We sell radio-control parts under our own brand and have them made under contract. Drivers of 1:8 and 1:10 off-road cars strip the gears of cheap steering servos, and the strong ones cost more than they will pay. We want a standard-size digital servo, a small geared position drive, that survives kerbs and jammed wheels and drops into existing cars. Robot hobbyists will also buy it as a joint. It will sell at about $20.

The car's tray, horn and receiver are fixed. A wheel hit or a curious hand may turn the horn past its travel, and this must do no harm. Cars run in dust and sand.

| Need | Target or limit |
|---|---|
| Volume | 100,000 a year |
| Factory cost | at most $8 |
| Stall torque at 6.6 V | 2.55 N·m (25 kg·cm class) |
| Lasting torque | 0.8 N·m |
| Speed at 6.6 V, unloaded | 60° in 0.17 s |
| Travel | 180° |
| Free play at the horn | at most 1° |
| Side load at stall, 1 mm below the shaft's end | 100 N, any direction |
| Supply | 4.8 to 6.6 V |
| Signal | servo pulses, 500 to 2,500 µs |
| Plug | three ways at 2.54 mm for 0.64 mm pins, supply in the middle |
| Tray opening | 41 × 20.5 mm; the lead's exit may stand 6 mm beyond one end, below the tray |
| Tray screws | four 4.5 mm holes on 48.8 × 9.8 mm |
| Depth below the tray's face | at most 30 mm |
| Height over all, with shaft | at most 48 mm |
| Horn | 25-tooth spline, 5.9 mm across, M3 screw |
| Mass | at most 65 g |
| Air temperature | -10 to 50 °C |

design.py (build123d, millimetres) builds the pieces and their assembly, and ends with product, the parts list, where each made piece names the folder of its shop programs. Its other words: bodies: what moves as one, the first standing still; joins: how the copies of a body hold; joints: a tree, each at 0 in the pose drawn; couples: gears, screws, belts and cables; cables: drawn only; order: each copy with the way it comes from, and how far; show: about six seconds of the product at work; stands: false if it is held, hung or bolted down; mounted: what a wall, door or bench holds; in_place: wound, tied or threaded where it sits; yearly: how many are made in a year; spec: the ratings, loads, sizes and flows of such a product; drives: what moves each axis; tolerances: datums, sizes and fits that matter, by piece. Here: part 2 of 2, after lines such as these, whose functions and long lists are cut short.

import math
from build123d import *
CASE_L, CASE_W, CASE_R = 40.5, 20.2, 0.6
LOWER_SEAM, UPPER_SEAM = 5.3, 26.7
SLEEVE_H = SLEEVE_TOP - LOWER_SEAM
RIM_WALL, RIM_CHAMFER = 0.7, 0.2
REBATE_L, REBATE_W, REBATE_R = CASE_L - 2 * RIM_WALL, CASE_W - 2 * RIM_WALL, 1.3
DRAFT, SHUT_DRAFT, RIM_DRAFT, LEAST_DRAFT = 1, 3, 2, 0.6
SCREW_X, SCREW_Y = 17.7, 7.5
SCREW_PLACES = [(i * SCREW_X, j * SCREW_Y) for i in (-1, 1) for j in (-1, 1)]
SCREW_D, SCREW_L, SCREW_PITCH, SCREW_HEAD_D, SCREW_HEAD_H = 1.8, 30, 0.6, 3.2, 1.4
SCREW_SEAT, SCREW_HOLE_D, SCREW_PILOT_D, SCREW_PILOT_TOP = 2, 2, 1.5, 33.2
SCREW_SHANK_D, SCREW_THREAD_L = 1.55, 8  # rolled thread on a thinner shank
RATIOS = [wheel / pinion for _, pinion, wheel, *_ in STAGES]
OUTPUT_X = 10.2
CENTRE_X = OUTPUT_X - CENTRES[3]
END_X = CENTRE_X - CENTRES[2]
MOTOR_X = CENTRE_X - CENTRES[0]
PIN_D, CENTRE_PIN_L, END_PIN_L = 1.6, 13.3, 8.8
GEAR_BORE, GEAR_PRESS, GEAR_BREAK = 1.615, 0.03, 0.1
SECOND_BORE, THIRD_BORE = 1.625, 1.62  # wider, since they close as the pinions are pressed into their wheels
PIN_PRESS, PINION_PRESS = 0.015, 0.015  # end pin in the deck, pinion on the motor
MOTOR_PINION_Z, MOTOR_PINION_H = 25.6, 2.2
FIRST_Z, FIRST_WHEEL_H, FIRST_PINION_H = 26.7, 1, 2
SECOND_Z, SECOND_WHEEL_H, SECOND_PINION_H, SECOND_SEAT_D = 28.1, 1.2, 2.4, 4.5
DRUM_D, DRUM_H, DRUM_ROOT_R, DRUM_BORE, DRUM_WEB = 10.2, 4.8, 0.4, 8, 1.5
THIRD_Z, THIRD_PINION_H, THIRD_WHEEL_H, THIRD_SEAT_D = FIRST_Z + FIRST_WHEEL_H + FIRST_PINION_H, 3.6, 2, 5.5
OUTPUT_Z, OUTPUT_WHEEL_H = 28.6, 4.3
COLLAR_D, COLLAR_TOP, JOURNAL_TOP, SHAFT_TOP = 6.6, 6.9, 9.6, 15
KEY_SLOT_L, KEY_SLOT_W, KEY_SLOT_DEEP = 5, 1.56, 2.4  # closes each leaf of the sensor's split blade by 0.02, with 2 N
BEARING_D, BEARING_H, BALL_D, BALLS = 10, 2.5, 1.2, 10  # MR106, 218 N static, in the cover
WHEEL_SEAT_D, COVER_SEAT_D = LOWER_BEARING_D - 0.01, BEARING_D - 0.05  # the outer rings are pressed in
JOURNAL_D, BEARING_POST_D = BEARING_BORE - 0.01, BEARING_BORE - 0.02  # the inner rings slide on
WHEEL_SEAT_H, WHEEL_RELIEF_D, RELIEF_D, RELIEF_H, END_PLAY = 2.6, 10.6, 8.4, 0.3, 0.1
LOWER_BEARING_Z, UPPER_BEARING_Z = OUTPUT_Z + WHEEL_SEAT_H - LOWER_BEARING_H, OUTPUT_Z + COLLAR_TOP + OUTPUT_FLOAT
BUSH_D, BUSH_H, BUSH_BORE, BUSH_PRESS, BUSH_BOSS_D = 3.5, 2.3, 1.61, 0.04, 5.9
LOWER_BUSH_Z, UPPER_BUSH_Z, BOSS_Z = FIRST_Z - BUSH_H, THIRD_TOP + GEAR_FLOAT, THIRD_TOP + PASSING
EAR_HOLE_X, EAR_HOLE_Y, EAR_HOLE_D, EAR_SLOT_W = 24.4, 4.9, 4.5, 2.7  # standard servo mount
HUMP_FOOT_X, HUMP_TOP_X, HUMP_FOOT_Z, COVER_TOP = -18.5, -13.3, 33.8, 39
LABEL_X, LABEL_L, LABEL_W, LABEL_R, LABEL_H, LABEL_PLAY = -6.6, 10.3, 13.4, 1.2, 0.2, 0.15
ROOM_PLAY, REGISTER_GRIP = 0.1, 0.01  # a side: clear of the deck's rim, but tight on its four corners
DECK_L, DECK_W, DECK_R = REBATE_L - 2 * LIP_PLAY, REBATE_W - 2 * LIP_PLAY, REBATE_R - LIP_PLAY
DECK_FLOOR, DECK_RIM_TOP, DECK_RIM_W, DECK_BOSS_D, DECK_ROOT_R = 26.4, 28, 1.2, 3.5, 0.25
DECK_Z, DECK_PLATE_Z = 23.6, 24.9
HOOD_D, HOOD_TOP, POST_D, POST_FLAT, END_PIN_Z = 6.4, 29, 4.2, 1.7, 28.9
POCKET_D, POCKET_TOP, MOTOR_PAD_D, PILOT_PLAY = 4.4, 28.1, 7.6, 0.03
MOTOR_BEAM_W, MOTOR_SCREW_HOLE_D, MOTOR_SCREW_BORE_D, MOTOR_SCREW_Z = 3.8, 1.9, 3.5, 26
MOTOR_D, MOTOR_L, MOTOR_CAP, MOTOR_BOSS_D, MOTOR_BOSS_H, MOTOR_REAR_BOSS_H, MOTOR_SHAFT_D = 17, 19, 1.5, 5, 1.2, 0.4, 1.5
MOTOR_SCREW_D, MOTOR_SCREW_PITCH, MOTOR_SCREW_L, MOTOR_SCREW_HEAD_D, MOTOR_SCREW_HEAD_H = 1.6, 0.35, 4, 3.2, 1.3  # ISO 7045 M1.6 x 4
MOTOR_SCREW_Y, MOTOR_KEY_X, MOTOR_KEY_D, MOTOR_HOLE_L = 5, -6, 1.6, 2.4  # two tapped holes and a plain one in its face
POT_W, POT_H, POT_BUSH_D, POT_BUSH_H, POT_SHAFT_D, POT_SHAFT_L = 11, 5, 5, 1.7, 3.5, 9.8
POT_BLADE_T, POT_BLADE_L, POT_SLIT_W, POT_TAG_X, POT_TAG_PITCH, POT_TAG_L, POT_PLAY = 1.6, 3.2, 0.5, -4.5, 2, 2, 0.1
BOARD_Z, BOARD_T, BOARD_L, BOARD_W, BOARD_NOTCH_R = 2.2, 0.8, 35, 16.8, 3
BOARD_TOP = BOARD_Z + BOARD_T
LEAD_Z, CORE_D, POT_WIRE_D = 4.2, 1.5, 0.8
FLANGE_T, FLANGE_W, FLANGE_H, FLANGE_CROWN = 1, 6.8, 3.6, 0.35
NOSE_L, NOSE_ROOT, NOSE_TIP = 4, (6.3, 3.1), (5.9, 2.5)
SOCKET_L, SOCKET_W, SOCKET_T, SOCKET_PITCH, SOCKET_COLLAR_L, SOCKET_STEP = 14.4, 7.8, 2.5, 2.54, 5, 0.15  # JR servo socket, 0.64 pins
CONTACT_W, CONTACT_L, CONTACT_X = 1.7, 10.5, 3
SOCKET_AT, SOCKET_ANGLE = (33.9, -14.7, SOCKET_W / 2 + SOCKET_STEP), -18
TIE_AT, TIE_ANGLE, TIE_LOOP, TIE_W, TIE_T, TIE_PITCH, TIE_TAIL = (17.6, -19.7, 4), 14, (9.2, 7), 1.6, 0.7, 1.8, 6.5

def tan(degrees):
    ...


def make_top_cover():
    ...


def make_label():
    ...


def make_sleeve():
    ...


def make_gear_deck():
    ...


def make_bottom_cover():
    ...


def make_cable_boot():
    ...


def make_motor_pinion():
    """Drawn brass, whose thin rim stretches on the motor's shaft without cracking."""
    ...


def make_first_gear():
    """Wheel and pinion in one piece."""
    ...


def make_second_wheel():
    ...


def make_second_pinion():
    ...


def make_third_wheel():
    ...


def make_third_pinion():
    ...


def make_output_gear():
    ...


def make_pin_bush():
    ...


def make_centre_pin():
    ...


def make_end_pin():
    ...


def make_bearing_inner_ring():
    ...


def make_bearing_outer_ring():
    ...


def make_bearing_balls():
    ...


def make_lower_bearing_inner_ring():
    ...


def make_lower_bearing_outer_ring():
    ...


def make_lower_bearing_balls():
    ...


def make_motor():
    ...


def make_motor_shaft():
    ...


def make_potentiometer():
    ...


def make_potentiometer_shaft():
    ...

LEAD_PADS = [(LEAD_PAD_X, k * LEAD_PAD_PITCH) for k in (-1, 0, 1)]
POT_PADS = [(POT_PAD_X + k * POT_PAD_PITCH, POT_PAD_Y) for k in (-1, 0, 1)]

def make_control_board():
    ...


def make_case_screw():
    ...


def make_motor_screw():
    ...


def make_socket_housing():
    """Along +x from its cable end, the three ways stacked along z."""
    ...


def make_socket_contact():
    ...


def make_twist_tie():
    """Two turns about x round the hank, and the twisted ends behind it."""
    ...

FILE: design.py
# The lead's middle core, from the boot to the socket: x, y, z and the ribbon's roll (0 flat, 90 on edge)
LEAD_WAY = [
    (CASE_L / 2 - 1.6, 0, LEAD_Z, 0), (CASE_L / 2 + 2, 0, LEAD_Z, 0), (CASE_L / 2 + FLANGE_T + NOSE_L, 0, LEAD_Z, 0), (28.8, -0.4, 4.2, 25), (31.4, -2.6, 4.2, 65), (30, -5.5, 4.1, 85), (26.3, -8.8, 4, 90), (22.4, -13.4, 3.9, 90),
    (17.4, -17, 3.7, 90), (11, -18.9, 3.1, 90), (3, -20.3, 2.6, 90), (-5, -20.7, 2.3, 90), (-10.6, -23, 2.3, 90), (-12.8, -27.7, 2.3, 90), (-10.3, -31.6, 2.3, 90), (-5, -32.4, 2.3, 90), (1.9, -30.2, 2.5, 90), (9.6, -26, 3, 90),
    (18.6, -22.4, 3.7, 90), (25.5, -21.7, 4.3, 90), (36.3, -22.9, 5.3, 90), (45, -24.3, 5.9, 90), (47.9, -23.1, 5.9, 90), (45.6, -21.3, 5.9, 90), (36.2, -20.7, 5.5, 90), (26, -19.9, 4.8, 90),
    (18.2, -20.6, 4.1, 90), (9, -24.2, 3.8, 90), (1.3, -28.6, 3.7, 90), (-5, -30.7, 3.7, 90), (-9.3, -30.1, 3.7, 90), (-11.1, -27.4, 3.7, 90), (-9.4, -24.1, 3.7, 90), (-5, -22.4, 3.7, 90), (3.2, -22, 3.7, 90), (11.3, -20.5, 3.7, 90),
    (17.8, -18.8, 3.9, 90), (24.6, -16, 4, 90),
]
SOCKET_PLACE = Location(SOCKET_AT, (0, 0, SOCKET_ANGLE))


def lead_core(k):
    """One core's way from its pad to its contact: -1 brown, 0 red, 1 orange."""
    points = [Vector(*LEAD_PADS[k + 1], BOARD_TOP + CORE_D / 2)]
    middle = [Vector(p[:3]) for p in LEAD_WAY]
    for i, (*_, roll) in enumerate(LEAD_WAY):
        ahead = middle[min(i + 1, len(middle) - 1)] - middle[max(i - 1, 0)] if roll else Vector(1, 0, 0)
        left = Vector(-ahead.Y, ahead.X, 0).normalized()
        points.append(middle[i] + (left * math.cos(math.radians(roll)) + Vector(0, 0, math.sin(math.radians(roll)))) * k * CORE_D)
    points += [(SOCKET_PLACE * Pos(x, 0, k * SOCKET_PITCH * spread)).position for x, spread in ((-3.5, 0.9), (0, 1), (CONTACT_X, 1))]
    through = []
    for i, point in enumerate(points):
        before, after = (point - points[max(i - 1, 0)]), (points[min(i + 1, len(points) - 1)] - point)
        way = Vector(1, 0, 0) if i in (1, 2, 3) else after if i in (0, len(points) - 2) else before if i == len(points) - 1 else before.normalized() + after.normalized()
        through.append(["case", [round(v, 2) for v in point], [round(v, 3) for v in way.normalized()]])
    return through


def pot_wire(k):
    """From a tag to its pad, in a bow that leaves slack for soldering."""
    tag = [OUTPUT_X + POT_TAG_X, -k * POT_TAG_PITCH, DECK_Z - POT_H - POT_TAG_L]
    way = [(tag, DOWN), ([9.2, -1 - k * POT_TAG_PITCH, 13.3], [1, 0, 0]), ([13.4 + 1.2 * k, 3 - 0.5 * k, 12], [0, 1, -0.4]), ([*POT_PADS[k + 1], 6.5], DOWN), ([*POT_PADS[k + 1], BOARD_TOP], DOWN)]
    return [["case", point, ahead] for point, ahead in way]


def flipped(x, z):
    return Location((x, 0, z), (180, 0, 0))


if __name__ == "__main__":
    bush, screw, motor_screw, contact = make_pin_bush(), make_case_screw(), make_motor_screw(), make_socket_contact()
    upper, lower = Location((OUTPUT_X, 0, UPPER_BEARING_Z)), Location((OUTPUT_X, 0, LOWER_BEARING_Z))
    assembly = Compound(children=[
        Location((0, 0, LOWER_SEAM)) * make_sleeve(),  # Sleeve-1
        Location() * make_bottom_cover(),  # Bottom cover-1
        Location() * make_gear_deck(),  # Gear deck-1
        Location() * make_top_cover(),  # Top cover-1
        Location((LABEL_X, 0, COVER_TOP - LABEL_H)) * make_label(),  # Label-1
        *[Location((x, y, SCREW_SEAT), (180, 0, 0)) * screw for x, y in SCREW_PLACES],  # Case screw
        flipped(CENTRE_X, FIRST_Z) * bush,  # Pin bush-1
        *[Location((x, 0, UPPER_BUSH_Z)) * bush for x in (CENTRE_X, END_X)],  # Pin bush
        Location((CENTRE_X, 0, LOWER_BUSH_Z)) * make_centre_pin(),  # Centre pin-1
        Location((END_X, 0, END_PIN_Z)) * make_end_pin(),  # End pin-1
        Location((MOTOR_X, 0, DECK_Z)) * make_motor(),  # Motor-1
        Location((MOTOR_X, 0, DECK_Z)) * make_motor_shaft(),  # Motor shaft-1
        Location((MOTOR_X, 0, MOTOR_PINION_Z)) * make_motor_pinion(),  # Motor pinion-1
        Location((CENTRE_X, 0, FIRST_Z)) * make_first_gear(),  # First gear-1
        Location((END_X, 0, SECOND_Z)) * make_second_wheel(),  # Second wheel-1
        flipped(END_X, SECOND_Z + DRUM_H + SECOND_PINION_H) * make_second_pinion(),  # Second pinion-1
        Location((CENTRE_X, 0, THIRD_Z + THIRD_PINION_H)) * make_third_wheel(),  # Third wheel-1
        Location((CENTRE_X, 0, THIRD_Z)) * make_third_pinion(),  # Third pinion-1
        Location((OUTPUT_X, 0, OUTPUT_Z)) * make_output_gear(),  # Output gear-1
        upper * make_bearing_inner_ring(),  # Bearing inner ring-1
        upper * make_bearing_outer_ring(),  # Bearing outer ring-1
        upper * make_bearing_balls(),  # Bearing balls-1
        lower * make_lower_bearing_inner_ring(),  # Lower bearing inner ring-1
        lower * make_lower_bearing_outer_ring(),  # Lower bearing outer ring-1
        lower * make_lower_bearing_balls(),  # Lower bearing balls-1
        *[Location((MOTOR_X, j * MOTOR_SCREW_Y, MOTOR_SCREW_Z)) * motor_screw for j in (-1, 1)],  # Motor screw
        Location((OUTPUT_X, 0, DECK_Z)) * make_potentiometer(),  # Potentiometer-1
        Location((OUTPUT_X, 0, DECK_Z)) * make_potentiometer_shaft(),  # Potentiometer shaft-1
        Location((0, 0, BOARD_Z)) * make_control_board(),  # Control board-1
        Location((CASE_L / 2, 0, LEAD_Z)) * make_cable_boot(),  # Cable boot-1
        SOCKET_PLACE * make_socket_housing(),  # Socket housing-1
        *[SOCKET_PLACE * Location((0, 0, k * SOCKET_PITCH)) * contact for k in (-1, 0, 1)],  # Socket contact
        Location(TIE_AT, (0, 0, TIE_ANGLE)) * make_twist_tie(),  # Twist tie-1
    ])

STALL_TORQUE = 2.55
UP, DOWN = [0, 0, 1], [0, 0, -1]
MOTOR_NAME = "brushed iron-core DC motor 17 x 19, 6 V, 15000 rpm, stall 13 mN m at 3.5 A"
POT_NAME = "servo potentiometer 11 mm, 5k linear, 220 degree track, turns through 360 without stops, split blade shaft"
BEARING_NAME = "ball bearing MR106, 6 x 10 x 2.5"
LOWER_BEARING_NAME = "ball bearing MR126, 6 x 12 x 3"
SOCKET_NAME = "JR servo socket, 3 ways at 2.54 mm, crimp contacts"
GEAR_STEEL = {"material": "stainless steel 420", "finish": "stainless steel"}
CASE_PLASTIC = {"material": "PA6-GF30", "finish": "black plastic"}
AXIS_ZONE, LEVEL_BAND = 0.06, 0.05  # of the moulded seats: the circle that an axis lies in, and plus or minus on a face's height


def register_spots(grip):
    """A point on each of the four faces by which the deck's rim sets the top cover."""
    z = DECK_RIM_TOP - 0.5
    inset = grip + (z - DECK_FLOOR) * tan(RIM_DRAFT)
    return [spot for k in (-1, 1) for spot in ([k * (DECK_L / 2 - inset), SCREW_Y - 1, z], [SCREW_X - 1, k * (DECK_W / 2 - inset), z])]


def bored(d, length, over=0.005):
    """Tolerances of a small part that runs on, or sits on, a pin: its broached bore and its length."""
    return {"datums": [[d / 2 + 0.2, 0, 0]], "features": [{"at": [0, 0, length / 2], "d": d, "size": [-0.005, over], "position": 0.02}, {"at": [d / 2 + 0.2, 0, length], "place": 0.03}]}


product = {
    "name": "Digital metal-gear RC servo, standard size, 25 kg cm",
    "yearly": 100000,
    "pieces": {
        "Sleeve": {"folder": "sleeve", "material": "aluminium 6063-T6", "finish": "#1668e0 anodised aluminium"},
        "Bottom cover": {"folder": "bottom_cover", **CASE_PLASTIC},
        "Gear deck": {"folder": "gear_deck", **CASE_PLASTIC},
        "Top cover": {"folder": "top_cover", **CASE_PLASTIC},
        "Label": {"folder": "label", "material": "PET", "finish": "#3c9cf5 plastic"},
        "Cable boot": {"folder": "cable_boot", "material": "TPE", "finish": "black rubber"},
        "Pin bush": {"folder": "pin_bush", "material": "brass C360", "finish": "brass"},
        "Motor pinion": {"folder": "motor_pinion", "material": "brass C360", "finish": "brass"},
        "First gear": {"folder": "first_gear", **GEAR_STEEL},
        "Second wheel": {"folder": "second_wheel", **GEAR_STEEL},
        "Second pinion": {"folder": "second_pinion", **GEAR_STEEL},
        "Third wheel": {"folder": "third_wheel", **GEAR_STEEL},
        "Third pinion": {"folder": "third_pinion", **GEAR_STEEL},
        "Output gear": {"folder": "output_gear", **GEAR_STEEL},
        "Control board": {"folder": "control_board", "material": "FR4", "finish": "green plastic"},
        "Case screw": {"bought": "cross-recessed pan head screw for plastics 1.8 x 30, head 3.2", "material": "steel", "finish": "blackened steel", "grams": 0.55,
                       "threads": [{"male": True, "d": SCREW_D, "pitch": -SCREW_PITCH, "from": [0, 0, SCREW_THREAD_L - SCREW_L], "to": [0, 0, -SCREW_L]}]},
        "Centre pin": {"bought": f"hardened ground steel pin {PIN_D} h5 x {CENTRE_PIN_L}", "material": "bearing steel", "finish": "ground steel", "grams": 0.21},
        "End pin": {"bought": f"hardened ground steel pin {PIN_D} h5 x {END_PIN_L}", "material": "bearing steel", "finish": "ground steel", "grams": 0.14},
        "Motor": {"bought": MOTOR_NAME, "material": "steel", "finish": "zinc steel", "grams": 17,
                  "threads": [{"male": False, "d": MOTOR_SCREW_D, "pitch": MOTOR_SCREW_PITCH, "from": [0, j * MOTOR_SCREW_Y, 0], "to": [0, j * MOTOR_SCREW_Y, -MOTOR_HOLE_L]} for j in (-1, 1)]},
        "Motor screw": {"bought": f"ISO7045 M{MOTOR_SCREW_D}x{MOTOR_SCREW_L}"},
        "Motor shaft": {"bought": MOTOR_NAME, "material": "steel", "finish": "steel", "grams": 0.3},
        "Bearing inner ring": {"bought": BEARING_NAME, "material": "bearing steel", "finish": "ground steel", "grams": 0.2},
        "Bearing outer ring": {"bought": BEARING_NAME, "material": "bearing steel", "finish": "ground steel", "grams": 0.3},
        "Bearing balls": {"bought": BEARING_NAME, "material": "bearing steel", "finish": "steel", "grams": 0.1},
        "Lower bearing inner ring": {"bought": LOWER_BEARING_NAME, "material": "bearing steel", "finish": "ground steel", "grams": 0.4},
        "Lower bearing outer ring": {"bought": LOWER_BEARING_NAME, "material": "bearing steel", "finish": "ground steel", "grams": 0.7},
        "Lower bearing balls": {"bought": LOWER_BEARING_NAME, "material": "bearing steel", "finish": "steel", "grams": 0.2},
        "Potentiometer": {"bought": POT_NAME, "material": "PBT", "finish": "black plastic", "grams": 0.9},
        "Potentiometer shaft": {"bought": POT_NAME, "material": "acetal", "finish": "dark grey plastic", "grams": 0.2},
        "Socket housing": {"bought": SOCKET_NAME, "material": "PBT", "finish": "black plastic", "grams": 0.25},
        "Socket contact": {"bought": SOCKET_NAME, "material": "phosphor bronze", "finish": "gold", "grams": 0.06},
        "Twist tie": {"bought": "plastic-coated wire twist tie", "material": "PVC", "finish": "black plastic", "grams": 0.12},
    },
    "bodies": {
        "case": ["Sleeve-1"],
        # The potentiometer's blade is a sliding key: its two leaves spring against the gear's slot, and it goes in with 1 N
        "output": ["Output gear-1", "Lower bearing outer ring-1", "Bearing inner ring-1", "Bearing balls-1", "Potentiometer shaft-1"],
        "third gear": ["Third wheel-1", "Third pinion-1"],
        "second gear": ["Second wheel-1", "Second pinion-1"],
        "first gear": ["First gear-1"],
        "rotor": ["Motor shaft-1", "Motor pinion-1"],
    },
    "joins": [
        ["Motor pinion-1", "Motor shaft-1", "press"],
        ["Second pinion-1", "Second wheel-1", "press"],
        ["Third pinion-1", "Third wheel-1", "press"],
        ["Pin bush-1", "Gear deck-1", "press"],
        ["Pin bush-2", "Top cover-1", "press"],
        ["Pin bush-3", "Top cover-1", "press"],
        ["End pin-1", "Gear deck-1", "press"],
        ["Top cover-1", "Gear deck-1", "press"],  # by hand, on the four corners of the rim; the case screws hold it for good
        ["Lower bearing outer ring-1", "Output gear-1", "press"],
        ["Bearing outer ring-1", "Top cover-1", "press"],
        ["Potentiometer-1", "Gear deck-1", "glue"],  # epoxy, on its face and both cheeks
        ["Potentiometer-1", "Gear deck-1", "snap"],  # holds it while the glue sets
        ["Motor-1", "Sleeve-1", "glue"],  # a bead of heat-conducting silicone; the deck locates and holds the motor
        ["Control board-1", "Motor-1", "solder"],  # by the motor's two tags; the far end lies between the cover's ribs and the boot's lugs
        ["Label-1", "Top cover-1", "glue"],
    ],
    "joints": [
        # The controller limits the travel: 90 to 120 degrees in all on a car's receiver, about 180 on pulses of 500 to 2500 microseconds.
        # There is no hard stop: turned further by hand, the output and the potentiometer simply go round.
        {"name": "output", "type": "hinge", "on": "case", "moves": "output", "at": [OUTPUT_X, 0, UPPER_BEARING_Z], "axis": UP, "range": [-90, 90]},
        {"name": "third gear", "type": "hinge", "on": "case", "moves": "third gear", "at": [CENTRE_X, 0, THIRD_Z + THIRD_PINION_H], "axis": UP},
        {"name": "second gear", "type": "hinge", "on": "case", "moves": "second gear", "at": [END_X, 0, SECOND_Z + DRUM_H], "axis": UP},
        {"name": "first gear", "type": "hinge", "on": "case", "moves": "first gear", "at": [CENTRE_X, 0, FIRST_Z + FIRST_WHEEL_H], "axis": UP},
        {"name": "rotor", "type": "hinge", "on": "case", "moves": "rotor", "at": [MOTOR_X, 0, DECK_Z], "axis": UP},
    ],
    "couples": [
        {"follows": "third gear", "drive": "output", "ratio": -RATIOS[3], "between": ["Third pinion-1", "Output gear-1"]},
        {"follows": "second gear", "drive": "third gear", "ratio": -RATIOS[2], "between": ["Second pinion-1", "Third wheel-1"]},
        {"follows": "first gear", "drive": "second gear", "ratio": -RATIOS[1], "between": ["First gear-1", "Second wheel-1"]},
        {"follows": "rotor", "drive": "first gear", "ratio": -RATIOS[0], "between": ["Motor pinion-1", "First gear-1"]},
    ],
    # At 6 V, 13 mN m x 260 x 0.75 gives 2.55 N m at stall, and 60 degrees take 0.18 s; at 6.6 V they take under 0.17 s. At 4.8 V it stalls at 2 N m.
    "drives": [{"joint": "output", "by": ["Motor-1", "Motor shaft-1"], "rated": 0.8, "peak": STALL_TORQUE, "speed": 353, "brake": False}],
    # Motor: H-bridge Q1 to Q4, its tags soldered into the board. Potentiometer: 3.3 V, ground and the controller's ADC, by three wires.
    # Command: orange core to the controller's timer input. There is no brake, fan or stop button.
    "cables": [
        *[{"d": CORE_D, "finish": f"{colour} plastic", "through": lead_core(k)} for k, colour in ((-1, "#5a2a22"), (0, "#e8281e"), (1, "#ff9d1c"))],
        *[{"d": POT_WIRE_D, "finish": f"{colour} plastic", "through": pot_wire(k)} for k, colour in ((-1, "red"), (0, "white"), (1, "black"))],
    ],
    "order": [
        # The gearbox is built upright on the deck
        {"put": ["Gear deck-1"]},
        {"put": ["Pin bush-1", "End pin-1"], "from": UP, "travel": 10},
        {"put": ["Potentiometer-1", "Potentiometer shaft-1"], "from": DOWN, "travel": 20},
        {"group": "motor", "steps": [
            {"put": ["Motor-1", "Motor shaft-1"]},
            {"put": ["Motor pinion-1"], "from": UP, "travel": 5}]},
        {"put": ["@motor"], "from": DOWN, "travel": 10},
        {"put": ["Motor screw-1", "Motor screw-2"], "from": UP, "travel": 8},
        {"put": ["First gear-1"], "path": [[0.2, 0, 0], [0, 0, 15]]},
        {"put": ["Centre pin-1"], "from": UP, "travel": 15},
        {"group": "output", "steps": [
            {"put": ["Output gear-1"]},
            {"put": ["Lower bearing outer ring-1", "Lower bearing inner ring-1", "Lower bearing balls-1"], "from": DOWN, "travel": 5}]},
        {"put": ["@output"], "from": UP, "travel": 12},  # turned until its slot drops over the blade; the potentiometer rests on the nest meanwhile
        {"group": "second gear", "steps": [{"put": ["Second wheel-1"]}, {"put": ["Second pinion-1"], "from": UP, "travel": 5}]},
        {"put": ["@second gear"], "from": UP, "travel": 12},
        {"group": "third gear", "steps": [{"put": ["Third wheel-1"]}, {"put": ["Third pinion-1"], "from": DOWN, "travel": 5}]},
        {"put": ["@third gear"], "from": UP, "travel": 16},
        {"group": "cover", "steps": [
            {"put": ["Top cover-1"]},
            {"put": ["Pin bush-2", "Pin bush-3"], "from": DOWN, "travel": 14},
            {"put": ["Bearing outer ring-1", "Bearing inner ring-1", "Bearing balls-1"], "from": DOWN, "travel": 14}]},
        {"put": ["@cover"], "from": UP, "travel": 20},
        # The shut gearbox is turned over onto its ears, and the rest goes on from that side
        {"put": ["Sleeve-1"], "from": DOWN, "travel": 28},
        {"group": "board", "steps": [  # the lead is drawn through the boot and soldered here
            {"put": ["Control board-1"]},
            {"put": ["Cable boot-1"], "from": [1, 0, 0], "travel": 5}]},
        {"put": ["@board"], "from": DOWN, "travel": 10},  # the tags' shoulders and the boot in its notch set the board, then it is soldered
        {"put": ["Bottom cover-1"], "from": DOWN, "travel": 10},
        {"put": [f"Case screw-{k}" for k in (1, 2, 3, 4)], "from": DOWN, "travel": 34},
        {"put": ["Label-1"], "from": UP, "travel": 6},
        {"put": ["Socket housing-1", "Socket contact-1", "Socket contact-2", "Socket contact-3"], "from": UP, "travel": 10},
        {"put": ["Twist tie-1"], "in_place": "wound"},  # round the hank of the lead
    ],
    "show": [
        {"move": {"output": 45}, "seconds": 1},
        {"move": {"output": -45}, "seconds": 1.2},
        {"move": {"output": 90}, "seconds": 1.4},
        {"move": {"output": -90}, "seconds": 1.6},
        {"move": {"output": 0}, "seconds": 1},
    ],
    "stands": False,
    "mounted": ["Top cover-1"],  # in use it is screwed down by its two ears
    # Deck and cover are measured from the face on which they meet, the centre pin's seat and the output's; their moulds are tuned to these bands
    "tolerances": {
        "Gear deck": {"general": "ISO 2768-mK", "datums": [[-SCREW_X, SCREW_Y - 1.4, DECK_RIM_TOP], [CENTRE_X, 0, FIRST_Z - BUSH_H / 2], [OUTPUT_X + BEARING_POST_D / 2, 0, LOWER_BEARING_Z + 1]], "features": [
            {"at": [OUTPUT_X + BEARING_POST_D / 2, 0, LOWER_BEARING_Z + 1], "size": [-0.04, 0.04], "position": AXIS_ZONE},
            {"at": [END_X, 0, END_PIN_Z + 1], "d": PIN_D - PIN_PRESS, "position": AXIS_ZONE},
            {"at": [MOTOR_X, 0, DECK_Z + MOTOR_BOSS_H / 2], "d": MOTOR_BOSS_D + PILOT_PLAY, "size": [-0.04, 0.04], "position": AXIS_ZONE},
            *[{"at": at, "place": AXIS_ZONE / 2} for at in register_spots(0)],
            *[{"at": [x, y, z], "place": LEVEL_BAND} for x, y, z in ((CENTRE_X, 1.2, LOWER_BUSH_Z), (END_X, 1.4, SECOND_Z + DRUM_H - DRUM_WEB), (OUTPUT_X, 3.3, LOWER_BEARING_Z), (CENTRE_X, SCREW_Y, DECK_Z))]]},
        "Top cover": {"general": "ISO 2768-mK", "datums": [[-SCREW_X, SCREW_Y - 1.4, DECK_RIM_TOP], [CENTRE_X, 0, UPPER_BUSH_Z + BUSH_H / 2], [OUTPUT_X, 0, UPPER_BEARING_Z + BEARING_H / 2]], "features": [
            {"at": [OUTPUT_X, 0, UPPER_BEARING_Z + BEARING_H / 2], "d": COVER_SEAT_D, "size": [-0.05, 0.05], "position": AXIS_ZONE},
            {"at": [END_X, 0, UPPER_BUSH_Z + BUSH_H / 2], "d": BUSH_D, "position": AXIS_ZONE},
            *[{"at": at, "place": AXIS_ZONE / 2} for at in register_spots(REGISTER_GRIP)],
            *[{"at": [x, y, z], "place": LEVEL_BAND} for x, y, z in (
                (CENTRE_X, 1.3, UPPER_BUSH_Z + BUSH_H), (END_X, 1.3, UPPER_BUSH_Z + BUSH_H), (OUTPUT_X, 4.6, UPPER_BEARING_Z + BEARING_H), (EAR_HOLE_X, 0, UPPER_SEAM))]]},
        "Sleeve": {"datums": [[0, (CASE_W - RIM_WALL + RIM_CHAMFER) / 2, SLEEVE_H]], "features": [{"at": [0, REBATE_W / 2 - 0.2, DECK_Z - LOWER_SEAM], "place": 0.03}]},
        "Pin bush": bored(BUSH_BORE, BUSH_H),
        "Motor pinion": bored(MOTOR_SHAFT_D - PINION_PRESS, MOTOR_PINION_H),
        "First gear": bored(GEAR_BORE, FIRST_WHEEL_H + FIRST_PINION_H, over=0.02),
        "Second pinion": bored(SECOND_BORE, SECOND_PINION_H + DRUM_WEB),
        "Third pinion": bored(THIRD_BORE, THIRD_PINION_H + THIRD_WHEEL_H),
        "Output gear": {"features": [
            {"at": [JOURNAL_D / 2, 0, (COLLAR_TOP + JOURNAL_TOP) / 2], "size": [-0.02, 0.005]},
            *[{"at": [0, j * KEY_SLOT_W / 2, WHEEL_SEAT_H + RELIEF_H + KEY_SLOT_DEEP / 2], "place": 0.025} for j in (-1, 1)]]},
    },
    "spec": {"size": [None, None, OUTPUT_Z + SHAFT_TOP], "grams": 57, "volts": 6.6, "mates": [["Output gear-1", "M3"]], "use": "vehicle", "celsius": [-10, 50],
             "loads": [{"joint": "output", "newton_metres": STALL_TORQUE},
                       {"on": "Output gear-1", "newtons": 100, "way": [0, 1, 0], "at": [OUTPUT_X, 0, OUTPUT_Z + SHAFT_TOP - 1]}]},  # a 25 mm horn at stall
}
